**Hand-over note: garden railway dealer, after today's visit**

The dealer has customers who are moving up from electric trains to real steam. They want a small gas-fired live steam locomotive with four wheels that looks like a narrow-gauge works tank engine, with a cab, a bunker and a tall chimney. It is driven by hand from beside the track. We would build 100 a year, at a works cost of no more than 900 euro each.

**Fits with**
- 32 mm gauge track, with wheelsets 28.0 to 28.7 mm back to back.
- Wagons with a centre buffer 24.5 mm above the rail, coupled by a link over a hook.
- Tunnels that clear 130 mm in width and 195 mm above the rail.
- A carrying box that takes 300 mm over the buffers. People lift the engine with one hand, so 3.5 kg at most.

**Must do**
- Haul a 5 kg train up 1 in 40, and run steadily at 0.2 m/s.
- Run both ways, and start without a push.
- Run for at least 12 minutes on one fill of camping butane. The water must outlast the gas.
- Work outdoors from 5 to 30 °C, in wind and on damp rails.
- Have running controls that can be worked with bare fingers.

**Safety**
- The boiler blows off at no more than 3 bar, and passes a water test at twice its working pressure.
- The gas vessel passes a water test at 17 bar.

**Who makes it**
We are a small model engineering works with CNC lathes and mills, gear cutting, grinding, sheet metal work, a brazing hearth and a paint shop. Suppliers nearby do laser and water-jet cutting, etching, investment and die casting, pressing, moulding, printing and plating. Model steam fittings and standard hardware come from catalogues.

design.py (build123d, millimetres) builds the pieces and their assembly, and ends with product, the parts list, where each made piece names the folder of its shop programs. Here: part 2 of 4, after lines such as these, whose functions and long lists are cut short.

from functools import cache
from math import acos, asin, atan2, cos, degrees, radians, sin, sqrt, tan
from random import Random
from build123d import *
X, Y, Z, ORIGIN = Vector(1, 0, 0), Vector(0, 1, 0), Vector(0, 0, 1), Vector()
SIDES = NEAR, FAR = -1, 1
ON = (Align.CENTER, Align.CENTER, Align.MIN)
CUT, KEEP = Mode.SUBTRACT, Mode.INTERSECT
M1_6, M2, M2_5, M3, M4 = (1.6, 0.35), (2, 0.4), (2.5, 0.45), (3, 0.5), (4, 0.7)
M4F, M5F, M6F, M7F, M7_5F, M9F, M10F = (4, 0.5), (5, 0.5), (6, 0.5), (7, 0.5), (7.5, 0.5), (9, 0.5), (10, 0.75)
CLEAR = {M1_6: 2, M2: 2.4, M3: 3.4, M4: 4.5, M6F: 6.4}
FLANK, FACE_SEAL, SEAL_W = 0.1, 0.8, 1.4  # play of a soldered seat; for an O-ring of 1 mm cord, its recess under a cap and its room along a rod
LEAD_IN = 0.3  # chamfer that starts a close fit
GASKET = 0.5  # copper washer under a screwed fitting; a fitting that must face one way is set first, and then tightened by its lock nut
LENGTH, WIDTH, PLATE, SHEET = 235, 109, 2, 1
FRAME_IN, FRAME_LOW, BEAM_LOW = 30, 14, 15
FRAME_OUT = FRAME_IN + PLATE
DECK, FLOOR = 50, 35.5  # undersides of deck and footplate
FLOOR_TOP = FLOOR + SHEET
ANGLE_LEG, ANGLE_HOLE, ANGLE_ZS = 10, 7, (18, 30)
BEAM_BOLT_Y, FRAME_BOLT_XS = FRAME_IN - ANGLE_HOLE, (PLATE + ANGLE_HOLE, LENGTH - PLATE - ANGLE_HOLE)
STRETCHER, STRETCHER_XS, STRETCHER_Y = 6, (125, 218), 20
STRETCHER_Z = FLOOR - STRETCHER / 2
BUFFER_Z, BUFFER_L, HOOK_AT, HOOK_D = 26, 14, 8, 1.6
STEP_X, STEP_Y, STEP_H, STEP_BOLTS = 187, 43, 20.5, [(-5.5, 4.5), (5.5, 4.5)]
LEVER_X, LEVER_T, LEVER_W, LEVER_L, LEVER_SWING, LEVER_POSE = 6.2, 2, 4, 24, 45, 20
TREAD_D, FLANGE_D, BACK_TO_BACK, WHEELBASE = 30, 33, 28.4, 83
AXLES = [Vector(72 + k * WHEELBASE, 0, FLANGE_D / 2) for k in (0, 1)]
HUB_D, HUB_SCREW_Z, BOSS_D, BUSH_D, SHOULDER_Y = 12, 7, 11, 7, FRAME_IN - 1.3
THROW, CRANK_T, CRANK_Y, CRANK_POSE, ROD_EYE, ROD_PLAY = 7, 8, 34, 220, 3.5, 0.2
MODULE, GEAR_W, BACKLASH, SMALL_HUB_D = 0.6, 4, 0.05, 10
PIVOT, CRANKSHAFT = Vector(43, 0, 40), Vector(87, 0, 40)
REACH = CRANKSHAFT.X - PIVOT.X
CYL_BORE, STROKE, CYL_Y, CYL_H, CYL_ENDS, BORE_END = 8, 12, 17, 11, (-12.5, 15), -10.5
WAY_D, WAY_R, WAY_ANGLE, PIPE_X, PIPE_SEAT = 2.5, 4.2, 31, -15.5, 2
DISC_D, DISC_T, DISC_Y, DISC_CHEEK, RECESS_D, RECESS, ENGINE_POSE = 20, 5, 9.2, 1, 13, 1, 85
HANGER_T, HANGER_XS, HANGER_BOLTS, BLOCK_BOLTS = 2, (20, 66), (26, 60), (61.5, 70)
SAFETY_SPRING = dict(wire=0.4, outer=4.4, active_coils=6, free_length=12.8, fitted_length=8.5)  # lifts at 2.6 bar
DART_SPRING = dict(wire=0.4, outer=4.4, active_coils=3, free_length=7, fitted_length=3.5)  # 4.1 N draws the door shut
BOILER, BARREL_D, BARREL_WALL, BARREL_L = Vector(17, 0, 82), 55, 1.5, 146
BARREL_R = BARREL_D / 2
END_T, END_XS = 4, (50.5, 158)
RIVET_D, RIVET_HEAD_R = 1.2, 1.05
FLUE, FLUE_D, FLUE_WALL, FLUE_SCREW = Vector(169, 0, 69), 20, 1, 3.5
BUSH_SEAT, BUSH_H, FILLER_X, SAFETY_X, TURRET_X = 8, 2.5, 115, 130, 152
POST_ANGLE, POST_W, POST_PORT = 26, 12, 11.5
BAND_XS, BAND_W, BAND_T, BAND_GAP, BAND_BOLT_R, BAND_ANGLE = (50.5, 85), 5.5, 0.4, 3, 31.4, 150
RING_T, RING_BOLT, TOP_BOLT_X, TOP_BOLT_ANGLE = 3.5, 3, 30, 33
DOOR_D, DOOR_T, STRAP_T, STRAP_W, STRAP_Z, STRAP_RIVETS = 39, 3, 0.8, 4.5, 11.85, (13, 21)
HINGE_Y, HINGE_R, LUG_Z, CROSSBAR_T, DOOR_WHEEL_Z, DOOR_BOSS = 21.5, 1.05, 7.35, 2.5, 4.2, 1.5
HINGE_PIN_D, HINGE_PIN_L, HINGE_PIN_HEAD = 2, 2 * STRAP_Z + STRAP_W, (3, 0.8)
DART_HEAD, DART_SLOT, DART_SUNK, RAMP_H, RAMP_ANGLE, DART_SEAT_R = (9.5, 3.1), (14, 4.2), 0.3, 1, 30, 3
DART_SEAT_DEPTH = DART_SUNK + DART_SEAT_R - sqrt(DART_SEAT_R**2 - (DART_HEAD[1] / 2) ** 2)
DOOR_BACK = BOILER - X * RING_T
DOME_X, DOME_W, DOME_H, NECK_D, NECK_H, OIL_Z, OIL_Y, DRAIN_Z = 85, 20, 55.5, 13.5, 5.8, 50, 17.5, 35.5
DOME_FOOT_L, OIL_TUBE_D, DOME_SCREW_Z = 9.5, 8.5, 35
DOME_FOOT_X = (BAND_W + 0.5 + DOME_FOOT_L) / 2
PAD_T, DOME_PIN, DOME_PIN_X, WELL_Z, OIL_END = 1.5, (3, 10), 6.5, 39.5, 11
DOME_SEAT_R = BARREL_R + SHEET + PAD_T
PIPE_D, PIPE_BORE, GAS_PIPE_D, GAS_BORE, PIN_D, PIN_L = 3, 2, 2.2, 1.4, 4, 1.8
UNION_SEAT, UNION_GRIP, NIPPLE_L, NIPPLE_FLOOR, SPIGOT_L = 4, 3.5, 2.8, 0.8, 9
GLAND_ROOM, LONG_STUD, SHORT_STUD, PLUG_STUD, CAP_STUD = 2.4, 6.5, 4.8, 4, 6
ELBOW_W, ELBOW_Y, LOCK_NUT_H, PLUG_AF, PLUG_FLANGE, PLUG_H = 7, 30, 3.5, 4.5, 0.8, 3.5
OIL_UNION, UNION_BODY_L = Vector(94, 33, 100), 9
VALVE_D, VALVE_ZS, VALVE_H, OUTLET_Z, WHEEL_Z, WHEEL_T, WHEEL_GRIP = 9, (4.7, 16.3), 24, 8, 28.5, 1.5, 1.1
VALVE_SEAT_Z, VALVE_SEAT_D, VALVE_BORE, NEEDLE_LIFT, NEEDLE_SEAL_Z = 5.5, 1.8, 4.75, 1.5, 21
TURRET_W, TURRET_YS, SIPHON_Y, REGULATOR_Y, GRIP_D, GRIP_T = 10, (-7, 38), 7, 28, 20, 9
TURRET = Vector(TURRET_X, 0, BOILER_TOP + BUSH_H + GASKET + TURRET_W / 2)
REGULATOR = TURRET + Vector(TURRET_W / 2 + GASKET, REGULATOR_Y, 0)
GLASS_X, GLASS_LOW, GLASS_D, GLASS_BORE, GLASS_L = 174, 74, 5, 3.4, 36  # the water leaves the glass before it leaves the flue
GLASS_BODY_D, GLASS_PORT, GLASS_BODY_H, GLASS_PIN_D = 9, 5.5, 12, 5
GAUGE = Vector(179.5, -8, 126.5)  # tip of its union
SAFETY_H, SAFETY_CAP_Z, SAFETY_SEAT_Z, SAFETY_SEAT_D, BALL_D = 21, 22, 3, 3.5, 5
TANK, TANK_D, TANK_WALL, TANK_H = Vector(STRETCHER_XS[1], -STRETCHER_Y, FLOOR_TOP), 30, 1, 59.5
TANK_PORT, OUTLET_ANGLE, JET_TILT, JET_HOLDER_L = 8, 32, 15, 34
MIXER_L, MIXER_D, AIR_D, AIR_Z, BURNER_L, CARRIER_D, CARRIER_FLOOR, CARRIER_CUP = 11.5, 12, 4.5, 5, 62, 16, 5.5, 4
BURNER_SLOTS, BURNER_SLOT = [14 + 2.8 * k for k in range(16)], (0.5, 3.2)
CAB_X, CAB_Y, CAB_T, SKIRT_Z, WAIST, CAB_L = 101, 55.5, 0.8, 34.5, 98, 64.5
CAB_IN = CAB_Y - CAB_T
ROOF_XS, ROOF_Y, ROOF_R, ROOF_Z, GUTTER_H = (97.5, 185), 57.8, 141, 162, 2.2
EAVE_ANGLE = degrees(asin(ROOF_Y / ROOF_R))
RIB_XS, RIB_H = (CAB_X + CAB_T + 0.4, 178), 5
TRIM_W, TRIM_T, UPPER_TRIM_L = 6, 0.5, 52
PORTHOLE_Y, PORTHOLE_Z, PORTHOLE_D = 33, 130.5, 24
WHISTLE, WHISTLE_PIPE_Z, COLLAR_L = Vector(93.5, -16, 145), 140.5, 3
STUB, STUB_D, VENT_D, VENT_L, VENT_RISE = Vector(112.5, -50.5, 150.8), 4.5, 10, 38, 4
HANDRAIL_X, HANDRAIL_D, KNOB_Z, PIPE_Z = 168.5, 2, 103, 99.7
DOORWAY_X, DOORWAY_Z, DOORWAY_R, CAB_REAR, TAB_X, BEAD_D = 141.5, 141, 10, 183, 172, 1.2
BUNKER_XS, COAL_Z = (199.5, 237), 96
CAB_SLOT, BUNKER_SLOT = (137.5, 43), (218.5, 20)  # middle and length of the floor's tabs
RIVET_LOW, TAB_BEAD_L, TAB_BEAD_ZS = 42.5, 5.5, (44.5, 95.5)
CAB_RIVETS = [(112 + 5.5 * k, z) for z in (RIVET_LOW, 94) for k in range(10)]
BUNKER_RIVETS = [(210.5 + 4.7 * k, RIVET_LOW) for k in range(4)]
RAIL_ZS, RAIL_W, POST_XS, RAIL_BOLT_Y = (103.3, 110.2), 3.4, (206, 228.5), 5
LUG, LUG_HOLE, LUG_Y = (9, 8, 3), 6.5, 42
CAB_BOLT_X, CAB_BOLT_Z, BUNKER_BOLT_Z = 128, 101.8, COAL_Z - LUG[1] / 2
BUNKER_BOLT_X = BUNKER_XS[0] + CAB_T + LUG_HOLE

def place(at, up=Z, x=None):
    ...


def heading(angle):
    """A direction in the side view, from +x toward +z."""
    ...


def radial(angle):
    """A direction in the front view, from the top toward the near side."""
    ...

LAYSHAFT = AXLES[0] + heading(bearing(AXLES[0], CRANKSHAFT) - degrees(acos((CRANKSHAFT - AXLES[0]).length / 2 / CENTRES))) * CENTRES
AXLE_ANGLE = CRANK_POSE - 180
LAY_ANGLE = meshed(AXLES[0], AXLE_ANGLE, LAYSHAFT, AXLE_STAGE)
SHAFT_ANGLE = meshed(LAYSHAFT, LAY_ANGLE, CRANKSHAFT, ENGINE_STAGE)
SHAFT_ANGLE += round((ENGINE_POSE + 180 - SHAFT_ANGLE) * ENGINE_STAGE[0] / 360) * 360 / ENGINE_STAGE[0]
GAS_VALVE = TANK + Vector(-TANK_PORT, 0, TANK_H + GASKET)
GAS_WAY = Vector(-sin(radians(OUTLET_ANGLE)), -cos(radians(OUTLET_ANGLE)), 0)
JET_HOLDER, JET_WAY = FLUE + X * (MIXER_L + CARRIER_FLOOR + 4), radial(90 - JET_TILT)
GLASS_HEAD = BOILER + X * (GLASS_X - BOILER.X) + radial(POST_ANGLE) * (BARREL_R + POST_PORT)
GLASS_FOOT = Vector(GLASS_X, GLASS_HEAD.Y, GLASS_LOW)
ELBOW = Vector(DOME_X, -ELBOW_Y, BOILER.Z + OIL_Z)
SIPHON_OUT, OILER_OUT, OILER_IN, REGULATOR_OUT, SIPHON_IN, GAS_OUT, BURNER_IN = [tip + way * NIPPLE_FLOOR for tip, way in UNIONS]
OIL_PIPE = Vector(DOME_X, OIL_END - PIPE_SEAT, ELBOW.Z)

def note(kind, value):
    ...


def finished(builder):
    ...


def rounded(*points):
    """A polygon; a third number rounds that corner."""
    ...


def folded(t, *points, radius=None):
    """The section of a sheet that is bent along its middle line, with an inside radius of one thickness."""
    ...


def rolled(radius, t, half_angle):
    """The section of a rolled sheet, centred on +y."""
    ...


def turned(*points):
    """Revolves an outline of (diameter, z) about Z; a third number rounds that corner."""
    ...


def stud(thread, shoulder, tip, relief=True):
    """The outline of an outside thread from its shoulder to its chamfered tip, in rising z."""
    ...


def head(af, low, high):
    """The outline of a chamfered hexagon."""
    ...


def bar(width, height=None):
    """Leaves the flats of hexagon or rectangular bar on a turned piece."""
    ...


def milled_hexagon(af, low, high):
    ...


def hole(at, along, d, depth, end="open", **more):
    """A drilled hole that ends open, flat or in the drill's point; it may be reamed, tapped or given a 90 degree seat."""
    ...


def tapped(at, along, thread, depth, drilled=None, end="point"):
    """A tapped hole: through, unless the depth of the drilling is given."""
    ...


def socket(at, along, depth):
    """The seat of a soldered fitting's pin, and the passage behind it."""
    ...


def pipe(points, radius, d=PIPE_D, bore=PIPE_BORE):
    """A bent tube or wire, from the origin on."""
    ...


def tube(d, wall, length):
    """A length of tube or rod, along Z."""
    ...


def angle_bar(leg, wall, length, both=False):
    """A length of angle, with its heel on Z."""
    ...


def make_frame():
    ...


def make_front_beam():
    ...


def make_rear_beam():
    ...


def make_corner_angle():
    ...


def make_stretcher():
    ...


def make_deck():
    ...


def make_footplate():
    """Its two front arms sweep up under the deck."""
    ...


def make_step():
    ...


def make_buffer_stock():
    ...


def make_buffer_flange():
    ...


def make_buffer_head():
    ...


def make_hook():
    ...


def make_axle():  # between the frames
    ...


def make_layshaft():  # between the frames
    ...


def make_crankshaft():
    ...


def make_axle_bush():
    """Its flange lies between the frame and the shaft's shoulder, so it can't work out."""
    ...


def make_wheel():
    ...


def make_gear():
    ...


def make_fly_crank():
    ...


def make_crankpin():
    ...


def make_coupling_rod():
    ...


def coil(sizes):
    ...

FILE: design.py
@cache
def make_crossbar():
    """The ramp round its slot lifts the dart's head, which then drops into the seat across it."""
    with BuildPart() as p:
        with BuildSketch():
            RectangleRounded(42, 12, 1)
            SlotOverall(*DART_SLOT, mode=CUT)
        extrude(amount=CROSSBAR_T)
        back = p.faces().sort_by(Axis.Z)[-1]
        chamfer(back.inner_wires()[0].edges(), RAMP_H / tan(radians(RAMP_ANGLE)), RAMP_H, reference=back)
        with Locations(place(Z * (CROSSBAR_T - DART_SEAT_DEPTH + DART_SEAT_R), Y)):
            Cylinder(DART_SEAT_R, 20, mode=CUT)
    return finished(p)


@cache
def make_door():
    with BuildPart() as p:
        turned((12, -DOOR_BOSS), (12, 0), (DOOR_D, 0), (DOOR_D, DOOR_T, 2))
        hole(Z * DOOR_T, -Z, 3, DOOR_T + DOOR_BOSS, ream=True)
        hole(Z * DOOR_T, -Z, DART_SPRING["outer"] + 0.4, DART_SPRING["fitted_length"] + DOOR_T - DOOR_WHEEL_Z, "flat")
        for s in SIDES:
            for y in STRAP_RIVETS:
                hole((y - HINGE_Y, s * STRAP_Z, DOOR_T), -Z, RIVET_D + 0.1, DOOR_T)
    return finished(p)


@cache
def make_hinge_strap():
    with BuildPart() as p:
        with BuildSketch():
            Circle(HINGE_R + STRAP_T)
            Circle(HINGE_R, mode=CUT)
            Rectangle(3, 3, align=(Align.MAX, Align.MIN), mode=CUT)
            with Locations((-HINGE_R, 0)):
                Rectangle(STRAP_T, STRAP_RIVETS[1] + 3, align=(Align.MAX, Align.MIN))
        extrude(amount=STRAP_W / 2, both=True)
        with BuildSketch(Plane.YZ), Locations([(y, 0) for y in STRAP_RIVETS]):
            Circle(RIVET_D / 2 + 0.05)
        extrude(amount=-3, mode=CUT)
    return finished(p)


@cache
def make_hinge_lug():
    with BuildPart() as p:
        turned((2, -2), (2, 0), (4, 0), (4, 4, 0.6))
        hole((2, 0, DOOR_T - HINGE_R), -X, 2 * HINGE_R, 4)
    return finished(p)


@cache
def make_hinge_pin():
    """It drops in from above, and its lower end is peened over."""
    with BuildPart() as p:
        Cylinder(HINGE_PIN_D / 2, HINGE_PIN_L, align=(Align.CENTER, Align.CENTER, Align.MAX))
        with Locations(ORIGIN, Z * -(HINGE_PIN_L + HINGE_PIN_HEAD[1])):
            Cylinder(HINGE_PIN_HEAD[0] / 2, HINGE_PIN_HEAD[1], align=ON)
    return finished(p)


def wheel_seat(d, z):
    """The outline of a spindle's end, from the shoulder inside its handwheel."""
    return [(d, z + WHEEL_GRIP), *stud(M2, z + WHEEL_GRIP, z + WHEEL_T + 2)]


def two_flats(across, z0, z1):
    note("across", (across, z0, z1))
    with Locations([(0, s * (across / 2 + 3), z0) for s in SIDES]):
        Box(12, 6, z1 - z0, align=ON, mode=CUT)


@cache
def make_dart():  # T-head
    """A quarter turn leads its T-head up the crossbar's ramp, and the spring draws it into the seat."""
    (length, width), catch, collar = DART_HEAD, DART_SUNK - RING_T - CROSSBAR_T, -DOOR_BOSS - 0.3
    with BuildPart() as p:
        turned((length, catch - 1.8), (length, catch), (3, catch), (3, collar - 1), (4, collar - 1), (4, collar), (2.95, collar), (2.95, DOOR_WHEEL_Z + WHEEL_GRIP - LEAD_IN),
               *wheel_seat(2.95 - 2 * LEAD_IN, DOOR_WHEEL_Z))
        two_flats(width, catch - 1.8, catch + 0.3)
        two_flats(2, DOOR_WHEEL_Z, DOOR_WHEEL_Z + WHEEL_T)
    return finished(p)


@cache
def make_dart_spring():
    return coil(DART_SPRING)


def handwheel(d, grips):
    with BuildPart() as p:
        with BuildSketch(mode=Mode.PRIVATE) as windows:
            Circle(d / 2 - 1.5)
            Circle(3, mode=CUT)
            with PolarLocations(0, 2, 45, 180):
                Rectangle(d, 1.2, mode=CUT)
            fillet(windows.vertices(), 0.3)
        with BuildSketch():
            Circle(d / 2)
            with PolarLocations(d / 2 + 1.6, grips):
                Circle(2, mode=CUT)
            add(windows.sketch, mode=CUT)
            Rectangle(3.1, 2.1, mode=CUT)
        extrude(amount=WHEEL_T)
    return finished(p)


@cache
def make_door_wheel():
    return handwheel(13, 8)


@cache
def make_handwheel():
    return handwheel(19, 12)


# ---- Lubricator: steam crosses the square dome in a tube with a metering hole


@cache
def make_dome():
    """It sits on a pad and two stainless pins, so it stays cooler than the steam, which condenses in it and lifts the oil."""
    top, half = DOME_H + NECK_H, DOME_W / 2
    with BuildPart() as p:
        turned((30, BARREL_R), (30, DOME_H), (NECK_D, DOME_H), (NECK_D, top - 1.6), (NECK_D - 0.6, top - 1.6), (NECK_D - 0.6, top - 1), (NECK_D, top - 1), (NECK_D, top))
        bar(DOME_W, DOME_W)
        with BuildSketch(Plane.YZ):
            Circle(DOME_SEAT_R)
        extrude(amount=DOME_W, both=True, mode=CUT)
        tapped(Z * top, -Z, M10F, CAP_STUD + 1.2, top - WELL_Z, "flat")
        hole(Z * top, -Z, 7, top - DRAIN_Z + 3, "flat")  # sump
        hole(Z * top, -Z, 12, FACE_SEAL, "flat")
        hole((0, half, OIL_Z), -Y, OIL_TUBE_D + FLANK, DOME_W)
        tapped((0, half, DRAIN_Z), -Y, M5F, 7.5)  # drain
        hole((0, half, DRAIN_Z), -Y, 7, FACE_SEAL, "flat")
        for s in SIDES:
            hole((s * DOME_PIN_X, 0, BARREL_R), Z, DOME_PIN[0] + 0.3, DOME_PIN[1] + 0.3, "point")
            tapped((s * half, 0, DOME_SCREW_Z), X * -s, M2, 2.5)
        tapped((0, -half, DOME_SCREW_Z), Y, M2, 2.6, 3.2)  # for a screw that holds nothing
    return finished(p)


@cache
def make_dome_lid():
    with BuildPart() as p:
        with BuildSketch():
            RectangleRounded(DOME_W + 2.5, DOME_W + 2.5, 0.6)
            Circle((NECK_D + FLANK) / 2, mode=CUT)
        extrude(amount=SHEET)
    return finished(p)


@cache
def make_dome_foot():
    with BuildPart() as p:
        with BuildSketch(Plane.YZ):
            add(rolled(BARREL_R, SHEET, 25))
        extrude(amount=DOME_FOOT_L / 2, both=True)
        hole((DOME_FOOT_X - DOME_PIN_X, 0, BARREL_R + SHEET), -Z, DOME_PIN[0] + FLANK, 2 * SHEET)
    return finished(p)


@cache
def make_dome_pad():
    with BuildPart() as p:
        with BuildSketch(Plane.YZ):
            add(rolled(BARREL_R + SHEET, PAD_T, 19))
        extrude(amount=DOME_W / 2, both=True)
        with GridLocations(2 * DOME_PIN_X, 0, 2, 1):
            Cylinder(DOME_PIN[0] / 2 + FLANK, BARREL_D, align=ON, mode=CUT)
    return finished(p)


@cache
def make_dome_cap():
    with BuildPart() as p:
        turned(*stud(M10F, 0, -CAP_STUD), (NECK_D - 0.5, 0), (NECK_D, 0.3), (NECK_D, 3.7), (NECK_D - 0.5, 4))
        note("knurl", (NECK_D, 0.3, 3.7))
    return finished(p)


@cache
def make_drain_screw():
    """Finger tight on its O-ring; its knob stands clear of dome and pipe."""
    with BuildPart() as p:
        turned(*stud(M5F, 0, -SHORT_STUD), (8, 0), (8, 8), (9.4, 8), (10, 8.3), (10, 14.7), (9.4, 15))
        note("knurl", (10, 8.3, 14.7))
    return finished(p)


@cache
def make_oil_tube():  # inside the dome
    with BuildPart() as p:
        turned((OIL_TUBE_D, -OIL_Y), (OIL_TUBE_D, -4.8), (4.5, -4.8), (4.5, 4.8), (OIL_TUBE_D, 4.8), (OIL_TUBE_D, OIL_END))
        tapped(Z * -OIL_Y, Z, M6F, LONG_STUD + 1, LONG_STUD + 2)
        hole(Z * -OIL_Y, Z, PIPE_BORE, OIL_Y)
        hole(Z * OIL_END, -Z, PIPE_D + FLANK, PIPE_SEAT, "flat")
        hole(Z * OIL_END, -Z, PIPE_BORE, OIL_END)
        hole(X * 2.25, -X, 0.5, 1.5)
    return finished(p)


@cache
def make_oil_pipe():
    """It swings wide of the drain."""
    return pipe([OIL_PIPE, (DOME_X, OIL_UNION.Y, OIL_PIPE.Z), (OIL_UNION.X, OIL_UNION.Y, OIL_PIPE.Z - OIL_UNION.X + DOME_X), OILER_OUT], 5)


# ---- Steam and gas fittings


@cache
def make_elbow():
    face = ELBOW_Y - OIL_Y
    shoulder = face - LOCK_NUT_H - 0.7
    with BuildPart() as p:
        turned((6.6, -ELBOW_W / 2), (10, -2.4), (10, shoulder - 1.1), (6.6, shoulder), *stud(M6F, shoulder, face + LONG_STUD))
        bar(ELBOW_W, ELBOW_W)
        hole(Z * (face + LONG_STUD), -Z, PIPE_BORE, face + LONG_STUD + 0.5, "point")
        socket(X * ELBOW_W / 2, -X, ELBOW_W / 2)
    return finished(p)


@cache
def make_lock_nut():
    with BuildPart() as p:
        turned(*head(8, 0, LOCK_NUT_H))
        bar(8)
        tapped(Z * LOCK_NUT_H, -Z, M6F, LOCK_NUT_H)
    return finished(p)


SOLDER_PIN = [(PIN_D, -PIN_L), (PIN_D, 0)]

@cache
def make_spigot():
    with BuildPart() as p:
        turned(*SOLDER_PIN, (6, 0), *stud(M6F, 2.5, SPIGOT_L, relief=False))
        hole(Z * SPIGOT_L, -Z, PIPE_BORE, SPIGOT_L + PIN_L, seat=UNION_SEAT)
    return finished(p)


@cache
def make_union_body():
    with BuildPart() as p:
        turned(*head(8, -UNION_BODY_L, -5), *stud(M6F, -5, 0))
        bar(8)
        hole(Z * -UNION_BODY_L, Z, PIPE_D + FLANK, PIPE_SEAT, "flat")
        hole(ORIGIN, -Z, PIPE_BORE, UNION_BODY_L, seat=UNION_SEAT)
    return finished(p)


def nipple(d, bore):
    """The union nut draws its cone into the fitting's seat, where it seals metal to metal."""
    with BuildPart() as p:
        turned((UNION_SEAT - 1.4, -0.7), (UNION_SEAT + 1.3, 0.65), (UNION_SEAT + 1.3, NIPPLE_L))
        hole(Z * NIPPLE_L, -Z, d + FLANK, NIPPLE_L - NIPPLE_FLOOR, "flat")
        hole(Z * NIPPLE_L, -Z, bore, NIPPLE_L + 0.7)
    return finished(p)


@cache
def make_nipple():
    return nipple(PIPE_D, PIPE_BORE)


@cache
def make_gas_nipple():
    return nipple(GAS_PIPE_D, GAS_BORE)


def cap_nut(af, thread, room, eye):
    length = UNION_GRIP + room + 1.2
    with BuildPart() as p:
        turned(*head(af, 0, length))
        bar(af)
        tapped(ORIGIN, Z, thread, UNION_GRIP + 0.8, UNION_GRIP + room, "flat")
        hole(ORIGIN, Z, eye, length)
    return finished(p)


@cache
def make_union_nut():
    return cap_nut(8, M6F, NIPPLE_L, PIPE_D + FLANK)

@cache
def make_gland_nut():
    """It is locked tight on the valve body's nose and only stops the needle; the seal lies below it. No other nut fits that thread."""
    return cap_nut(9, M7_5F, GLAND_ROOM, 3.1)


@cache
def make_glass_nut():
    """It is nipped up lightly: it seals on the body with a PTFE washer, and on the glass with an O-ring."""
    return cap_nut(9, M7F, GLAND_ROOM, GLASS_D + 0.2)


def stem(face):
    """It is screwed in or out until the two bodies line up on the glass; the lock nut then makes the joint."""
    tip = GLASS_X - GLASS_BODY_D / 2 - face + SHORT_STUD
    with BuildPart() as p:
        turned((GLASS_PIN_D, -PIN_L), (GLASS_PIN_D, 0), (6, 0), *stud(M6F, tip - 9.5, tip, relief=False))
        hole(Z * tip, -Z, 2.5, tip + PIN_L)
    return finished(p)


@cache
def make_lower_glass_stem():
    return stem(END_XS[1] + END_T + BUSH_H)


@cache
def make_upper_glass_stem():
    return stem(TURRET_X + POST_W / 2)


@cache
def make_turret():
    """Along Z, which points to the far side; X points to the rear and Y down."""
    (near, far), half = TURRET_YS, TURRET_W / 2
    with BuildPart() as p:
        with Locations(Z * near):
            Box(TURRET_W, TURRET_W, far - near, align=ON)
        note("section", dict(type="rect", w=TURRET_W, h=TURRET_W))
        hole(Y * -half, Y, 6.1, TURRET_W)
        hole(Z * far, -Z, 3.5, far - 2)
        tapped(Z * far, -Z, M6F, PLUG_STUD + 0.2, PLUG_STUD + 1)
        tapped((half, 0, REGULATOR_Y), -X, M6F, SHORT_STUD + 0.2, SHORT_STUD + 1)
        socket((half, 0, SIPHON_Y), -X, half)
    return finished(p)


@cache
def make_banjo_bolt():
    """It clamps the turret between two washers; steam rises in its bore and passes round its waist."""
    port, tip = -GASKET - TURRET_W / 2, -GASKET - TURRET_W - CAP_STUD
    with BuildPart() as p:
        turned(*stud(M6F, port - 3, tip, relief=False), (5.2, port - 3), (5.2, port + 3), (6, port + 3), (6, 0), *head(9, 0, 4))
        bar(9)
        hole(Z * tip, Z, 2.5, port - tip + 1, "point")
        hole((2.6, 0, port), -X, PIPE_BORE, 5.2)
    return finished(p)


@cache
def make_plug():
    with BuildPart() as p:
        turned(*stud(M6F, 0, -PLUG_STUD), (8.5, 0), (8.5, PLUG_H))
        milled_hexagon(PLUG_AF, PLUG_FLANGE, PLUG_H)
    return finished(p)


@cache
def make_filler_plug():
    with BuildPart() as p:
        turned(*stud(M6F, 0, -LONG_STUD), *head(10, 0, 5))
        bar(10)
    return finished(p)


GLASS_STUD = UNION_GRIP + GASKET
GLASS_NOSE = GLASS_STUD + GLAND_ROOM - SEAL_W  # it keeps the O-ring off the nut's thread
GLASS_NOSE_D, VALVE_NOSE_D = 6.3, 6.8


def glass_body():
    turned((GLASS_NOSE_D, -GLASS_NOSE), *stud(M7F, 0, -GLASS_STUD), (GLASS_BODY_D, 0), (GLASS_BODY_D, GLASS_BODY_H - 0.2), (GLASS_BODY_D - 0.4, GLASS_BODY_H))
    hole((GLASS_BODY_D / 2, 0, GLASS_PORT), -X, GLASS_PIN_D + FLANK, GLASS_BODY_D / 2 - 1, "point")


@cache
def make_upper_glass_body():
    with BuildPart() as p:
        glass_body()
        hole(Z * GLASS_BODY_H, -Z, GLASS_D + 0.2, GLASS_BODY_H + GLASS_NOSE)
        tapped(Z * GLASS_BODY_H, -Z, M6F, PLUG_STUD + 0.2, PLUG_STUD + 1)
    return finished(p)


@cache
def make_lower_glass_body():
    glass_end = GLASS_PORT - (GLASS_HEAD.Z - GLASS_LOW - GLASS_L) / 2
    with BuildPart() as p:
        glass_body()
        hole(Z * -GLASS_NOSE, Z, GLASS_D + 0.2, GLASS_NOSE + glass_end, "flat")
        hole(Z * -GLASS_NOSE, Z, GLASS_BORE, GLASS_NOSE + GLASS_PORT + 1, "point")
    return finished(p)


@cache
def make_valve_body():
    """Its spigot is brazed in on the bench; the lock nut on its stud makes the joint afterwards."""
    low, high = VALVE_ZS
    with BuildPart() as p:
        turned(*stud(M6F, low, -SHORT_STUD), (VALVE_D, low), (VALVE_D, high, 0.5), *stud(M7_5F, high, VALVE_H - GLAND_ROOM), (VALVE_NOSE_D, VALVE_H))
        tapped(Z * VALVE_H, -Z, M4F, 14.5, VALVE_H - VALVE_SEAT_Z, "flat")  # the needle can follow a worn seat by 2 mm
        hole(Z * VALVE_H, -Z, VALVE_BORE, 7, "flat", ream=True, seat=5.3)
        hole(Z * -SHORT_STUD, Z, VALVE_SEAT_D, VALVE_SEAT_Z + SHORT_STUD)
        socket((VALVE_D / 2, 0, OUTLET_Z), -X, VALVE_D / 2 - 1)
    return finished(p)


def spindle(angle, tip, *end):  # cone, thread and collar
    """Its cone shuts the seat. Its collar carries the O-ring, and meets the gland nut when it is fully open."""
    cone = lambda d: (d, VALVE_SEAT_Z + (d - VALVE_SEAT_D) / 2 / tan(radians(angle / 2)))
    d, top = VALVE_BORE - 0.05, VALVE_H - NEEDLE_LIFT
    low, groove = 2 * NEEDLE_SEAL_Z - top, [NEEDLE_SEAL_Z + s * SEAL_W / 2 for s in SIDES]
    turned(cone(tip), cone(2.5), (2.5, 13), *stud(M4F, low, 13), (d, low), (d, groove[0]), *[(3.15, z) for z in groove], (d, groove[1]), (d, top), (3, top), *end)


@cache
def make_needle():
    """The regulator: half a turn passes all the steam that the boiler makes."""
    end = WHEEL_Z + GRIP_T
    with BuildPart() as p:
        spindle(60, 0.6, (3, end - 0.3), (2.4, end))
        two_flats(2, end - 6.5, end)
    return finished(p)


@cache
def make_gas_needle():
    """Its taper is slim enough to set the flame by, and too steep to stick in its seat."""
    with BuildPart() as p:
        spindle(20, 1.2, *wheel_seat(3, WHEEL_Z))
        two_flats(2, WHEEL_Z, WHEEL_Z + WHEEL_T)
    return finished(p)


@cache
def make_regulator_knob():
    with BuildPart() as p:
        turned((GRIP_D - 1, 0), (GRIP_D, 0.5), (GRIP_D, GRIP_T - 0.5), (GRIP_D - 1, GRIP_T))
        note("knurl", (GRIP_D, 0.5, GRIP_T - 0.5))
        hole(Z * GRIP_T, -Z, 3.03, GRIP_T, ream=True)
        tapped((0, GRIP_D / 2, GRIP_T / 2), -Y, M3, GRIP_D / 2 - 0.8)
    return finished(p)


BALL_Z = SAFETY_SEAT_Z + sqrt(BALL_D**2 - SAFETY_SEAT_D**2) / 2
SAFETY_SPRING_Z = BALL_Z + sqrt(BALL_D**2 - (SAFETY_SPRING["outer"] - 2 * SAFETY_SPRING["wire"]) ** 2) / 2


@cache
def make_safety_valve_body():
    with BuildPart() as p:
        turned(*stud(M6F, 0, -LONG_STUD), *head(9, 0, 5), (8, 5), (8, SAFETY_H))
        bar(9)
        tapped(Z * SAFETY_H, -Z, M6F, 8, SAFETY_H - SAFETY_SEAT_Z, "flat")
        hole(Z * SAFETY_H, -Z, SAFETY_SEAT_D, SAFETY_H + LONG_STUD, ream=True)
    return finished(p)


@cache
def make_safety_valve_cap():
    """It adds 0.3 bar a turn, until its head meets the stop ring; it is then locked."""
    tip = SAFETY_SPRING_Z + SAFETY_SPRING["fitted_length"] - SAFETY_CAP_Z
    with BuildPart() as p:
        turned(*stud(M6F, 0, tip), *head(7, 0, 2.5))
        bar(7)
        hole(Z * 2.5, -Z, 3, 2.5 - tip)
    return finished(p)


@cache
def make_safety_stop_ring():
    """It is faced to length on test, so that the cap can't be screwed past 2.6 bar."""
    length = SAFETY_CAP_Z - SAFETY_H
    with BuildPart() as p:
        turned((8, 0), (8, length))
        hole(Z * length, -Z, 6.1, length)
    return finished(p)


@cache
def make_safety_spring():
    return coil(SAFETY_SPRING)


@cache
def make_steam_pipe():
    x, top = 150, 153
    return pipe([REGULATOR_OUT, (REGULATOR_OUT.X, REGULATOR_Y, top), (x, -ELBOW_Y, top), (x, -ELBOW_Y, PIPE_Z), (DOME_X, -ELBOW_Y, PIPE_Z), OILER_IN], 11)


@cache
def make_siphon():
    """It traps water, which keeps steam from the gauge, and it carries the gauge."""
    return pipe([SIPHON_IN, SIPHON_IN + X * 12, (187, GAUGE.Y, 88), (168.5, GAUGE.Y, 88), (168.5, GAUGE.Y, GAUGE.Z), SIPHON_OUT], 5)


@cache
def make_gas_pipe():
    corner = GAS_OUT + GAS_WAY * (BURNER_IN.X - GAS_OUT.X) / GAS_WAY.X
    return pipe([GAS_OUT, corner, JET_HOLDER + JET_WAY * corner.Y / JET_WAY.Y, BURNER_IN], 10, GAS_PIPE_D, GAS_BORE)


@cache
def make_tank_shell():
    with BuildPart() as p:
        tube(TANK_D, TANK_WALL, TANK_H - 2)
    return finished(p)


def tank_end(thickness):
    seat = TANK_D - 2 * TANK_WALL - FLANK
    turned((seat, -thickness), (seat, -1), (TANK_D, -1), (TANK_D, 0))


@cache
def make_tank_base():
    with BuildPart() as p:
        tank_end(7)
        tapped(ORIGIN, -Z, M3, 4, 4.9)
    return finished(p)


@cache
def make_tank_lid():
    with BuildPart() as p:
        tank_end(5)
        tapped(X * -TANK_PORT, -Z, M6F, 5)
        tapped(X * TANK_PORT, -Z, M5F, 5)
    return finished(p)


@cache
def make_burner_body():
    """All the fire's air comes through four holes at the jet's tip: 17 to 20 parts to one of gas."""
    collar = FLUE_D - 2 * FLUE_WALL - 0.1
    with BuildPart() as p:
        turned((collar - 1, -7), (collar, -6.5), (collar, 0), (FLUE_D, 0), (FLUE_D, 1.5), (MIXER_D, 1.5), (MIXER_D, MIXER_L))
        hole(Z * MIXER_L, -Z, 8, MIXER_L + 7, ream=True)
        hole(Z * -7, Z, 10 + FLANK, 5, "flat")
        for way in (X, Y):
            hole(way * MIXER_D / 2 + Z * AIR_Z, -way, AIR_D, MIXER_D)
        tapped((collar / 2, 0, -FLUE_SCREW), -X, M2, 5)
    return finished(p)


@cache
def make_burner_tube():
    """The flame stands on its slots, inside the flue."""
    with BuildPart() as p:
        turned((10, 0), (10, BURNER_L))
        hole(ORIGIN, Z, 8, BURNER_L - 4, "point")
        with Locations([(5, 0, z) for z in BURNER_SLOTS]):
            Box(2 * BURNER_SLOT[1], 12, BURNER_SLOT[0], align=ON, mode=CUT)
    return finished(p)


@cache
def make_jet_holder():
    with BuildPart() as p:
        turned(*head(8, -5, JET_HOLDER_L - 5), *stud(M6F, JET_HOLDER_L - 5, JET_HOLDER_L))
        bar(8)
        hole(Z * JET_HOLDER_L, -Z, 3, JET_HOLDER_L, "point", seat=UNION_SEAT)
        socket(Y * 4, -Y, 4)
    return finished(p)


@cache
def make_jet_carrier():
    """A shallow cup over the burner's end: drawn back by its depth, it comes out sideways with the jet."""
    top = CARRIER_FLOOR + CARRIER_CUP
    with BuildPart() as p:
        turned(*SOLDER_PIN, (CARRIER_D, 0), (CARRIER_D, top - 0.3), (CARRIER_D - 0.6, top))
        hole(Z * top, -Z, MIXER_D + 0.1, CARRIER_CUP, "flat")
        tapped(Z * top, -Z, M4F, CARRIER_CUP + 3.8, CARRIER_CUP + 4.6)
        hole(Z * top, -Z, PIPE_BORE, top + PIN_L)
        tapped((CARRIER_D / 2, 0, top - CARRIER_CUP / 2), -X, M2, 2.5)
    return finished(p)


# ---- Cab and bunker: each half is pushed over a tab of the floor and bolted from below


def side_wall(side, end_x, way, length):
    """An end wall and a side wall with the corner between them; way is +1 at the front and -1 at the rear."""
    x, y = end_x + way * CAB_T / 2, side * (CAB_Y - CAB_T / 2)
    return folded(CAB_T, (x, side * 0.1), (x, y), (end_x + way * length, y))


def tab_slot_and_rivets(slot, rivets):
    with Locations((slot[0], FLOOR + SHEET / 2)):
        Rectangle(slot[1], SHEET + 0.2, mode=CUT)
    with Locations(rivets):
        Circle(RIVET_D / 2 + 0.05, mode=CUT)


def lower_cab(side):
    rear, tab = CAB_X + CAB_L, TAB_X
    with BuildPart() as p:
        with BuildSketch():
            add(side_wall(side, CAB_X, 1, tab - CAB_X))
        extrude(amount=WAIST)
        with BuildSketch(Plane.XZ):
            add(rounded((CAB_X, WAIST), (CAB_X, FLOOR_TOP), (CAB_X + 2.5, FLOOR_TOP), (CAB_X + 2.5, SKIRT_Z), (rear, SKIRT_Z), (rear, 42.5), (tab, 42.5, 1), (tab, 47, 1), (rear, 47),
                        (rear, WAIST - 4.5), (tab, WAIST - 4.5, 1), (tab, WAIST, 1)))
            tab_slot_and_rivets(CAB_SLOT, CAB_RIVETS)
        extrude(amount=CAB_Y, both=True, mode=KEEP)
        with BuildSketch(Plane.YZ.offset(CAB_X)), Locations((0, BOILER.Z)):
            Circle(BARREL_R + 0.5)
        extrude(amount=CAB_T, mode=CUT)
    return finished(p)


@cache
def make_near_cab_side():
    return lower_cab(NEAR)


@cache
def make_far_cab_side():
    return lower_cab(FAR)


@cache
def make_upper_cab():
    x, y, rear = CAB_X + CAB_T / 2, CAB_Y - CAB_T / 2, CAB_REAR
    eave, corner = ROOF_Z - ROOF_R + sqrt(ROOF_R**2 - CAB_Y**2), CAB_Y - 2 * CAB_T
    with BuildPart() as p:
        with BuildSketch(Plane.XY.offset(WAIST)):
            add(folded(CAB_T, (rear, -y), (x, -y), (x, y), (rear, y)))
        extrude(amount=ROOF_Z - WAIST + 1)
        with BuildSketch(Plane.YZ):
            with BuildLine():
                Polyline((-corner, eave), (-CAB_Y, eave), (-CAB_Y, WAIST), (CAB_Y, WAIST), (CAB_Y, eave), (corner, eave))
                ThreePointArc((-corner, eave), (0, ROOF_Z), (corner, eave))
            make_face()
            with Locations((0, BOILER.Z)):
                Circle(BARREL_R + 0.5, mode=CUT)
            with Locations((-ELBOW_Y, WAIST)):
                SlotCenterToCenter(2 * (PIPE_Z - WAIST), PIPE_D + 1, rotation=90, mode=CUT)
            with Locations([(s * PORTHOLE_Y, PORTHOLE_Z) for s in SIDES]):
                Circle((PORTHOLE_D + FLANK) / 2, mode=CUT)
            with Locations([(s * LUG_Y, CAB_BOLT_Z) for s in SIDES]):
                Circle(CLEAR[M1_6] / 2, mode=CUT)
            with Locations((WHISTLE.Y, WHISTLE_PIPE_Z)):
                Circle((2 + FLANK) / 2, mode=CUT)
        extrude(amount=rear, mode=KEEP)
        with BuildSketch(Plane.XZ):
            add(rounded((DOORWAY_X, 0), (rear + 1, 0), (rear + 1, DOORWAY_Z), (DOORWAY_X, DOORWAY_Z, DOORWAY_R)))
            with Locations((CAB_BOLT_X, CAB_BOLT_Z)):
                Circle(CLEAR[M1_6] / 2)
        extrude(amount=CAB_Y, both=True, mode=CUT)
    return finished(p)


@cache
def make_doorway_bead():
    x, z = DOORWAY_X - BEAD_D / 2, DOORWAY_Z + BEAD_D / 2
    return pipe([(x, 0, WAIST), (x, 0, z), (CAB_REAR, 0, z)], DOORWAY_R + BEAD_D / 2, BEAD_D, 0)


def wire(d, length):
    with BuildPart() as p:
        tube(d, 0, length)
    return finished(p)


@cache
def make_waist_bead():
    return wire(BEAD_D, TAB_X - CAB_X - TRIM_W + TRIM_T)


@cache
def make_bunker_bead():
    return wire(BEAD_D, BUNKER_XS[1] - BUNKER_XS[0] - TRIM_W + TRIM_T)


@cache
def make_tab_bead():
    return wire(BEAD_D, TAB_BEAD_L)


@cache
def make_corner_trim():
    with BuildPart() as p:
        angle_bar(TRIM_W, TRIM_T, WAIST - FLOOR_TOP)
    return finished(p)


@cache
def make_upper_corner_trim():
    with BuildPart() as p:
        angle_bar(TRIM_W, TRIM_T, UPPER_TRIM_L)
    return finished(p)


@cache
def make_lug():
    with BuildPart() as p:
        Box(*LUG, align=(Align.MIN, Align.CENTER, Align.MIN))
        tapped(X * LUG_HOLE, Z, M1_6, LUG[2])
    return finished(p)


@cache
def make_roof():
    with BuildPart() as p:
        with BuildSketch(Plane.YZ.offset(ROOF_XS[0])), Locations((0, -ROOF_R)):
            add(rolled(ROOF_R, CAB_T, EAVE_ANGLE))
        extrude(amount=ROOF_XS[1] - ROOF_XS[0])
        hole((SAFETY_X, 0, CAB_T), -Z, VENT_D + FLANK, 2)
        hole((STUB.X, STUB.Y, STUB.Z - ROOF_Z + 4), -Z, STUB_D + FLANK, 5)
    return finished(p)


@cache
def make_roof_rib():
    """Two of them drop between the cab's sides, and keep the roof square."""
    with BuildPart() as p:
        with BuildSketch():
            with Locations((0, -ROOF_R)):
                Circle(ROOF_R)
                Circle(ROOF_R - RIB_H, mode=CUT)
            Rectangle(2 * CAB_IN - 0.6, ROOF_R, mode=KEEP)
        extrude(amount=PLATE)
    return finished(p)


@cache
def make_gutter():
    with BuildPart() as p:
        Box(ROOF_XS[1] - ROOF_XS[0], GUTTER_H, CAB_T, align=(Align.MIN, Align.CENTER, Align.MIN))
    return finished(p)


@cache
def make_roof_vent():
    """It reaches down over the safety valve, and leads its steam out."""
    with BuildPart() as p:
        tube(VENT_D, 0.8, VENT_L)
    return finished(p)


@cache
def make_roof_stub():
    """A dummy vent."""
    with BuildPart() as p:
        tube(STUB_D, 0.8, 4.8)
    return finished(p)

@cache
def make_window_ring():
    with BuildPart() as p:
        turned((PORTHOLE_D, -4), (PORTHOLE_D, 0), (27, 0), (27, 1.4, 0.8))
        hole(Z * -4, Z, 22, 1.5, "flat")
        hole(Z * -4, Z, 20.5, 5.4)
    return finished(p)


@cache
def make_whistle():
    """A dummy, on a pipe of solid wire."""
    with BuildPart() as p:
        turned((4, 0), (4, 2), (6.4, 2), (7.5, 2.7), (7.5, 3.3), (5.5, 3.3), (5.5, 3.9), (7, 3.9), (7, 11.8, 2.2), (2.2, 11.8), (2.2, 13, 0.5))
        hole(ORIGIN, Z, 2 + FLANK, 3, "point")
    return finished(p)


@cache
def make_whistle_pipe():
    return pipe([WHISTLE + Z * 3, (WHISTLE.X, WHISTLE.Y, WHISTLE_PIPE_Z), (CAB_X + CAB_T + COLLAR_L, WHISTLE.Y, WHISTLE_PIPE_Z)], 3, 2, 0)


@cache
def make_whistle_collar():
    with BuildPart() as p:
        turned((5.5, 0), (5.5, COLLAR_L))
        hole(Z * COLLAR_L, -Z, 2 + FLANK, COLLAR_L)
    return finished(p)


@cache
def make_handrail():
    return wire(HANDRAIL_D, KNOB_Z - FLOOR_TOP)


@cache
def make_handrail_knob():
    with BuildPart() as p:
        turned((3, -2.2), (4.5, -1.3, 1.5), (4.5, 2.2, 2))
        hole(Z * -2.2, Z, HANDRAIL_D + FLANK, 2.2, "point")
    return finished(p)

def bunker_side(side):
    front, rear = BUNKER_XS
    with BuildPart() as p:
        with BuildSketch():
            add(side_wall(side, rear, -1, rear - front))
        extrude(amount=WAIST)
        with BuildSketch(Plane.XZ):
            with Locations((front, SKIRT_Z)):
                Rectangle(rear - front, WAIST - SKIRT_Z, align=Align.MIN)
            tab_slot_and_rivets(BUNKER_SLOT, BUNKER_RIVETS)
            with Locations((BUNKER_BOLT_X, BUNKER_BOLT_Z)):
                Circle(CLEAR[M1_6] / 2, mode=CUT)
        extrude(amount=CAB_Y, both=True, mode=KEEP)
        with BuildSketch(Plane.YZ.offset(rear)), Locations((side * RAIL_BOLT_Y, BUNKER_BOLT_Z)):
            Circle(CLEAR[M1_6] / 2)
        extrude(amount=-CAB_T, mode=CUT)
    return finished(p)


@cache
def make_near_bunker_side():
    return bunker_side(NEAR)


@cache
def make_far_bunker_side():
    return bunker_side(FAR)


@cache
def make_bunker_front():
    with BuildPart() as p:
        with BuildSketch():
            Rectangle(2 * CAB_IN - 0.2, WAIST - FLOOR_TOP, align=(Align.CENTER, Align.MIN))
        extrude(amount=CAB_T)
    return finished(p)


@cache
def make_coal_rail():
    front, x, y = BUNKER_XS[0] + 1, BUNKER_XS[1] - 1.5 * CAB_T, CAB_IN - CAB_T / 2
    low, top = BUNKER_BOLT_Z - 3, RAIL_ZS[1] + RAIL_W / 2
    with BuildPart() as p:
        with BuildSketch(Plane.XY.offset(low)):
            add(folded(CAB_T, (front, -y), (x, -y), (x, y), (front, y)))
        extrude(amount=top - low)
        with BuildSketch(mode=Mode.PRIVATE) as rails, Locations([(0, z) for z in RAIL_ZS]):
            Rectangle(3 * LENGTH, RAIL_W)
        with BuildSketch(Plane.XZ):
            add(rails.sketch)
            with Locations([(x, top) for x in POST_XS]):
                Rectangle(RAIL_W, top - WAIST + 2, align=(Align.CENTER, Align.MAX))
            with Locations((BUNKER_BOLT_X, low)):
                Rectangle(6, WAIST - low, align=(Align.CENTER, Align.MIN))
            with Locations((BUNKER_BOLT_X, BUNKER_BOLT_Z)):
                Circle(CLEAR[M1_6] / 2, mode=CUT)
            with Locations([(x, z) for x in POST_XS for z in RAIL_ZS]):
                Circle(RIVET_D / 2 + 0.05, mode=CUT)
        extrude(amount=CAB_Y, both=True, mode=KEEP)
        with BuildSketch(Plane.YZ.offset(x)), Locations((0, low)):
            Rectangle(RAIL_W, top - low, align=(Align.CENTER, Align.MIN))
            Rectangle(2 * RAIL_BOLT_Y + 6, 6, align=(Align.CENTER, Align.MIN))
            with Locations([(s * RAIL_BOLT_Y, BUNKER_BOLT_Z - low) for s in SIDES]):
                Circle(CLEAR[M1_6] / 2, mode=CUT)
        extrude(amount=CAB_T / 2, both=True)
    return finished(p)


COAL = Vector(sum(BUNKER_XS) / 2 - 0.2, 0, COAL_Z)


@cache
def make_coal():
    """A dummy load; it is lifted and drawn sideways off the gas valve. The filler is reached through its hole."""
    chance, valve, size = Random(4), GAS_VALVE - COAL, (33, 105)
    ring = lambda r, z: [Vector(r * chance.uniform(0.85, 1.15), 0, z + chance.uniform(-1, 1)).rotate(Axis.Z, 72 * k + chance.uniform(-20, 20)) for k in range(5)]
    places = [at for at in GridLocations(11, 13, 3, 8).local_locations if abs(at.position.Y - valve.Y) > 5]
    lumps = [at * ConvexPolyhedron(ring(9.5, 1.2) + ring(7, 7.5) + ring(4, chance.uniform(10.5, 14))) for at in places]
    with BuildPart() as p:
        Box(*size, 3, align=ON)
        add(lumps)
        with BuildSketch() as plan:
            Rectangle(*size)
            with Locations((valve.X, valve.Y)):
                SlotCenterPoint(GAS_WAY * 12, ORIGIN, 11, mode=CUT)
            with Locations((valve.X + 2 * TANK_PORT, valve.Y)):
                Circle(5, mode=CUT)
            fillet(plan.vertices().group_by(Axis.X)[0], 0.8)
        extrude(amount=20, mode=KEEP)
        with BuildSketch(Plane.XY.offset(11)), Locations((valve.X, valve.Y)):
            SlotCenterPoint(GAS_WAY * 12, ORIGIN, 21)
        extrude(amount=9, mode=CUT)
    return finished(p)


# ---- Bought parts


@cache
def fastener(d, length, head_d=0, head_h=0, hexagon=True, bore=0):
    """A screw, nut, washer or pin: the shank points down from z = 0, the head stands on it."""
    with BuildPart() as p:
        if length:
            Cylinder(d / 2, length, align=(Align.CENTER, Align.CENTER, Align.MAX))
        if head_h:
            with BuildSketch():
                RegularPolygon(head_d / 2, 6, major_radius=False) if hexagon else Circle(head_d / 2)
            extrude(amount=head_h)
        if bore:
            Cylinder(d / 2, bore, align=ON, mode=CUT)
    return p.part


HEXAGONS = {1.6: (3.2, 1.1, 1.3), 2: (4, 1.4, 1.6), 3: (5.5, 2, 2.4), 4: (7, 2.8, 3.2)}  # across flats, head, nut


def bolt(d, length):
    return fastener(d, length, *HEXAGONS[d][:2])


def cap_screw(d, length):
    return fastener(d, length, {2: 3.8, 3: 5.5}[d], d, False)


def nut(d):
    return fastener(d, 0, HEXAGONS[d][0], HEXAGONS[d][2], bore=HEXAGONS[d][2])


def disc(d, height, bore=0):
    return fastener(bore, 0, d, height, False, height if bore else 0)


@cache
def dowel(d, length):
    with BuildPart() as p:
        Cylinder(d / 2, length, align=ON)
        chamfer(p.edges().filter_by(GeomType.CIRCLE), LEAD_IN)
    return p.part


@cache
def dome_nut():
    with BuildPart() as p:
        turned((3.8, 0), (3.8, 4, 1.6))
        add(nut(2))
        Cylinder(1, 2.4, align=ON, mode=CUT)
    return finished(p)


@cache
def rivet(grip):
    with BuildPart() as p:
        with BuildSketch(Plane.XZ):
            with BuildLine():
                Polyline((RIVET_HEAD_R, 0), (RIVET_D / 2, 0), (RIVET_D / 2, -grip), (RIVET_HEAD_R, -grip))
                Line((0, 0.72), (0, -grip - 0.72))
                TangentArc((0, 0.72), (RIVET_HEAD_R, 0), tangent=X)
                TangentArc((0, -grip - 0.72), (RIVET_HEAD_R, -grip), tangent=X)
            make_face()
        revolve(axis=Axis.Z)
    return p.part


@cache
def o_ring(bore, cord):
    with BuildPart() as p:
        Torus((bore + cord) / 2, cord / 2)
    return p.part


@cache
def pressure_gauge():
    with BuildPart() as p:
        turned(*stud(M6F, 4, 0), (7, 4), (7, 6), (25, 6, 0.8), (25, 20, 0.5))
        hole(ORIGIN, Z, PIPE_BORE, 5, "flat", seat=UNION_SEAT)
        hole(Z * 20, -Z, 22, 1, "flat")
    return finished(p)


@cache
def gas_jet():
    """It seals on its shoulder, and comes out for cleaning."""
    with BuildPart() as p:
        turned(*stud(M4F, 0, -3), *head(5, 0, 2), (3, 2), (2, 3.5))
        bar(5)
        hole(Z * -3, Z, 1.2, 5.5, "flat")
        hole(Z * -3, Z, 0.2, 6.5)
    return finished(p)


@cache
def gas_filler():
    """Its vent tube leaves the top third of the tank to vapour, so a fill is 11 g."""
    with BuildPart() as p:
        turned((2.5, -21.5), (2.5, -5.5), *stud(M5F, 0, -5.5), (7, 0), (7, 3), (3, 3), (3, 5))
    return finished(p)


if __name__ == "__main__":
    on_boiler = lambda x, angle=0, lift=0: place(BOILER + X * (x - BOILER.X) + radial(angle) * (BARREL_R + lift), radial(angle), X)
    on_shaft = lambda centre, y, side, angle: place(centre + Y * y, Y * side, heading(angle))
    set_screw = lambda at, r, z: at * place((r, 0, z), X if r > 0 else -X)
    outward = lambda x, y, z, s: place((x, s * y, z), Y * s, X)
    ends = [(0, -1), (LENGTH, 1)]
    quartered = {NEAR: 180, FAR: 270}
    wheels = [on_shaft(a, s * BACK_TO_BACK / 2, s, AXLE_ANGLE) for a in AXLES for s in SIDES]
    cranks = [on_shaft(a, s * CRANK_Y, s, AXLE_ANGLE + quartered[s]) for a in AXLES for s in SIDES]
    crankpins = [c * Pos(THROW, 0, CRANK_T) for c in cranks]
    gears = [on_shaft(AXLES[0], 2, FAR, AXLE_ANGLE), on_shaft(LAYSHAFT, 2, FAR, LAY_ANGLE), on_shaft(LAYSHAFT, -1, NEAR, LAY_ANGLE)]
    engine_pinion = on_shaft(CRANKSHAFT, -1 - GEAR_W, FAR, SHAFT_ANGLE)
    discs = [on_shaft(CRANKSHAFT, s * DISC_Y, s, SHAFT_ANGLE + quartered[s]) for s in SIDES]
    big_ends = [CRANKSHAFT + heading(SHAFT_ANGLE + quartered[s]) * STROKE / 2 + Y * s * CYL_Y for s in SIDES]
    pivots = [PIVOT + Y * s * CYL_Y for s in SIDES]
    rods = [(b - a).normalized() for a, b in zip(pivots, big_ends)]
    covers = [place(a + way * CYL_ENDS[1], way, Y) for a, way in zip(pivots, rods)]
    pistons = [place(b - way * REACH, way, Y) for b, way in zip(big_ends, rods)]
    reverser = place((LEVER_X, 0, PIVOT.Z), X, Y) * Rot(Z=LEVER_POSE)
    buffers = [place((x, 0, BUFFER_Z), X * s, Z) for x, s in ends]
    steps = [Pos(STEP_X, s * STEP_Y, FLOOR) * Rot(Z=90 - 90 * s) for s in SIDES]
    along_boiler = lambda x: place((x, 0, BOILER.Z), X, Y)
    bands = [along_boiler(x) * Rot(Z=BAND_ANGLE - 180) for x in BAND_XS]
    door = place(DOOR_BACK, -X, Y)
    dart = door * Rot(Z=90)
    dart_spring = door * Pos(Z=DOOR_WHEEL_Z - DART_SPRING["fitted_length"])
    dome = Pos(DOME_X, 0, BOILER.Z)
    oil_cap = dome * Pos(Z=DOME_H + NECK_H)
    filler, safety = on_boiler(FILLER_X, 0, BUSH_H), on_boiler(SAFETY_X, 0, BUSH_H + GASKET)
    drain = dome * place((0, DOME_W / 2, DRAIN_Z), Y)
    valves = [place(REGULATOR, X, Z), place(GAS_VALVE, Z, GAS_WAY)]
    glass_ports = [GLASS_HEAD, GLASS_FOOT]
    glass_bodies = [place(at - way * GLASS_PORT, way, -X) for at, way in zip(glass_ports, (Z, -Z))]
    plugs = [glass_bodies[0] * Pos(Z=GLASS_BODY_H), place(TURRET + Y * TURRET_YS[1], Y)]
    post, banjo = on_boiler(TURRET_X, POST_ANGLE), place(TURRET + Z * TURRET_W / 2, Z, Y)
    bushes = [*[on_boiler(x) for x in (SAFETY_X, TURRET_X)], place((END_XS[1] + END_T, GLASS_FOOT.Y, GLASS_LOW), X, Z)]
    gas_inlet = Pos(GAS_VALVE + X * 2 * TANK_PORT)
    locked = [*[at * Pos(Z=-GASKET) for at in valves], outward(DOME_X, OIL_Y, ELBOW.Z, NEAR), post * place((POST_W / 2, 0, POST_PORT), X), bushes[2] * Pos(Z=BUSH_H)]
    seats = [*locked, *[at * Pos(Z=BUSH_H) for at in bushes[:2]], banjo, *plugs]
    burner = place(FLUE, X, Y)
    carrier = place(FLUE + X * (MIXER_L + CARRIER_FLOOR), -X, radial(-JET_TILT))
    corner = lambda x, way, s, z: Pos(x - way * TRIM_T, s * (CAB_Y + TRIM_T), z) * Rot(Z=degrees(atan2(-s, way)) - 45)
    eaves = [place(Vector(ROOF_XS[0], 0, ROOF_Z - ROOF_R) + radial(-s * EAVE_ANGLE) * (ROOF_R + CAB_T - GUTTER_H / 2), radial(-s * (EAVE_ANGLE + 90)), X) for s in SIDES]
    portholes = [place((CAB_X, s * PORTHOLE_Y, PORTHOLE_Z), -X) for s in SIDES]
    cab_bolts = [place((CAB_X, s * LUG_Y, CAB_BOLT_Z), -X, Z) for s in SIDES] + [place((CAB_BOLT_X, s * CAB_Y, CAB_BOLT_Z), Y * s, Z) for s in SIDES]
    rail_bolts = [place((BUNKER_XS[1], s * RAIL_BOLT_Y, BUNKER_BOLT_Z), X) for s in SIDES]
    assembly = Compound(children=[
        *[place(Y * y, -Y, X) * make_frame() for y in (-FRAME_IN, FRAME_OUT)],  # Frame
        place(ORIGIN, X, Y) * make_front_beam(),  # Front beam-1
        place(X * (LENGTH - PLATE), X, Y) * make_rear_beam(),  # Rear beam-1
        *[place((x - e * PLATE, s * FRAME_IN, sum(ANGLE_ZS) / 2), Z * e * s, X * -e) * make_corner_angle() for x, e in ends for s in SIDES],  # Corner angle
        *[place((x, 0, STRETCHER_Z), Y, Z) * make_stretcher() for x in STRETCHER_XS],  # Stretcher
        *[place((0, s * BEAM_BOLT_Y, z), -X) * bolt(2, 4) for s in SIDES for z in ANGLE_ZS],  # Front beam bolt
        *[place((LENGTH, s * BEAM_BOLT_Y, z), X) * bolt(2, 4) for s in SIDES for z in ANGLE_ZS],  # Rear beam bolt
        *[outward(x, FRAME_OUT, z, s) * bolt(2, 4) for s in SIDES for x in FRAME_BOLT_XS for z in ANGLE_ZS],  # Frame bolt
        *[outward(x, FRAME_OUT, STRETCHER_Z, s) * bolt(2, 6) for s in SIDES for x in STRETCHER_XS],  # Stretcher bolt
        *[outward(x, FRAME_OUT, PIVOT.Z, s) * bolt(2, 4) for s in SIDES for x in HANGER_BOLTS],  # Hanger bolt
        *[outward(a.X, FRAME_IN, a.Z, s) * make_axle_bush() for s in SIDES for a in (*AXLES, LAYSHAFT)],  # Axle bush
        Pos(Z=DECK) * make_deck(),  # Deck-1
        Pos() * make_footplate(),  # Footplate-1
        *[at * make_step() for at in steps],  # Step
        *[at * Pos(x, y, SHEET) * bolt(2, 3) for at in steps for x, y in STEP_BOLTS],  # Step bolt
        *[at * make_buffer_flange() for at in buffers],  # Buffer flange
        *[at * Pos(Z=PLATE) * make_buffer_stock() for at in buffers],  # Buffer stock
        *[at * Pos(Z=PLATE + BUFFER_L) * make_buffer_head() for at in buffers],  # Buffer head
        *[at * place((1.2, 0, PLATE + HOOK_AT), X, -Z) * make_hook() for at in buffers],  # Hook
        *[at * place(Z * -PLATE, -Z) * nut(4) for at in buffers],  # Buffer nut
        *[on_shaft(a, 0, NEAR, AXLE_ANGLE) * make_axle() for a in AXLES],  # Axle
        *[at * make_wheel() for at in wheels],  # Wheel
        *[set_screw(at, HUB_D / 2, 9) * fastener(3, 4) for at in wheels],  # Wheel screw
        *[at * make_fly_crank() for at in cranks],  # Fly crank
        *[set_screw(at, -BOSS_D / 2, CRANK_T / 2) * fastener(3, 4) for at in cranks],  # Crank screw
        *[at * make_crankpin() for at in crankpins],  # Crankpin
        *[place(at.position + X * WHEELBASE / 2 + Y * s * ROD_PLAY, Y * s, X) * make_coupling_rod() for at, s in zip(crankpins, SIDES)],  # Coupling rod
        on_shaft(LAYSHAFT, 0, NEAR, LAY_ANGLE) * make_layshaft(),  # Layshaft-1
        on_shaft(CRANKSHAFT, 0, NEAR, SHAFT_ANGLE) * make_crankshaft(),  # Crankshaft-1
        gears[0] * make_gear(),  # Gear-1
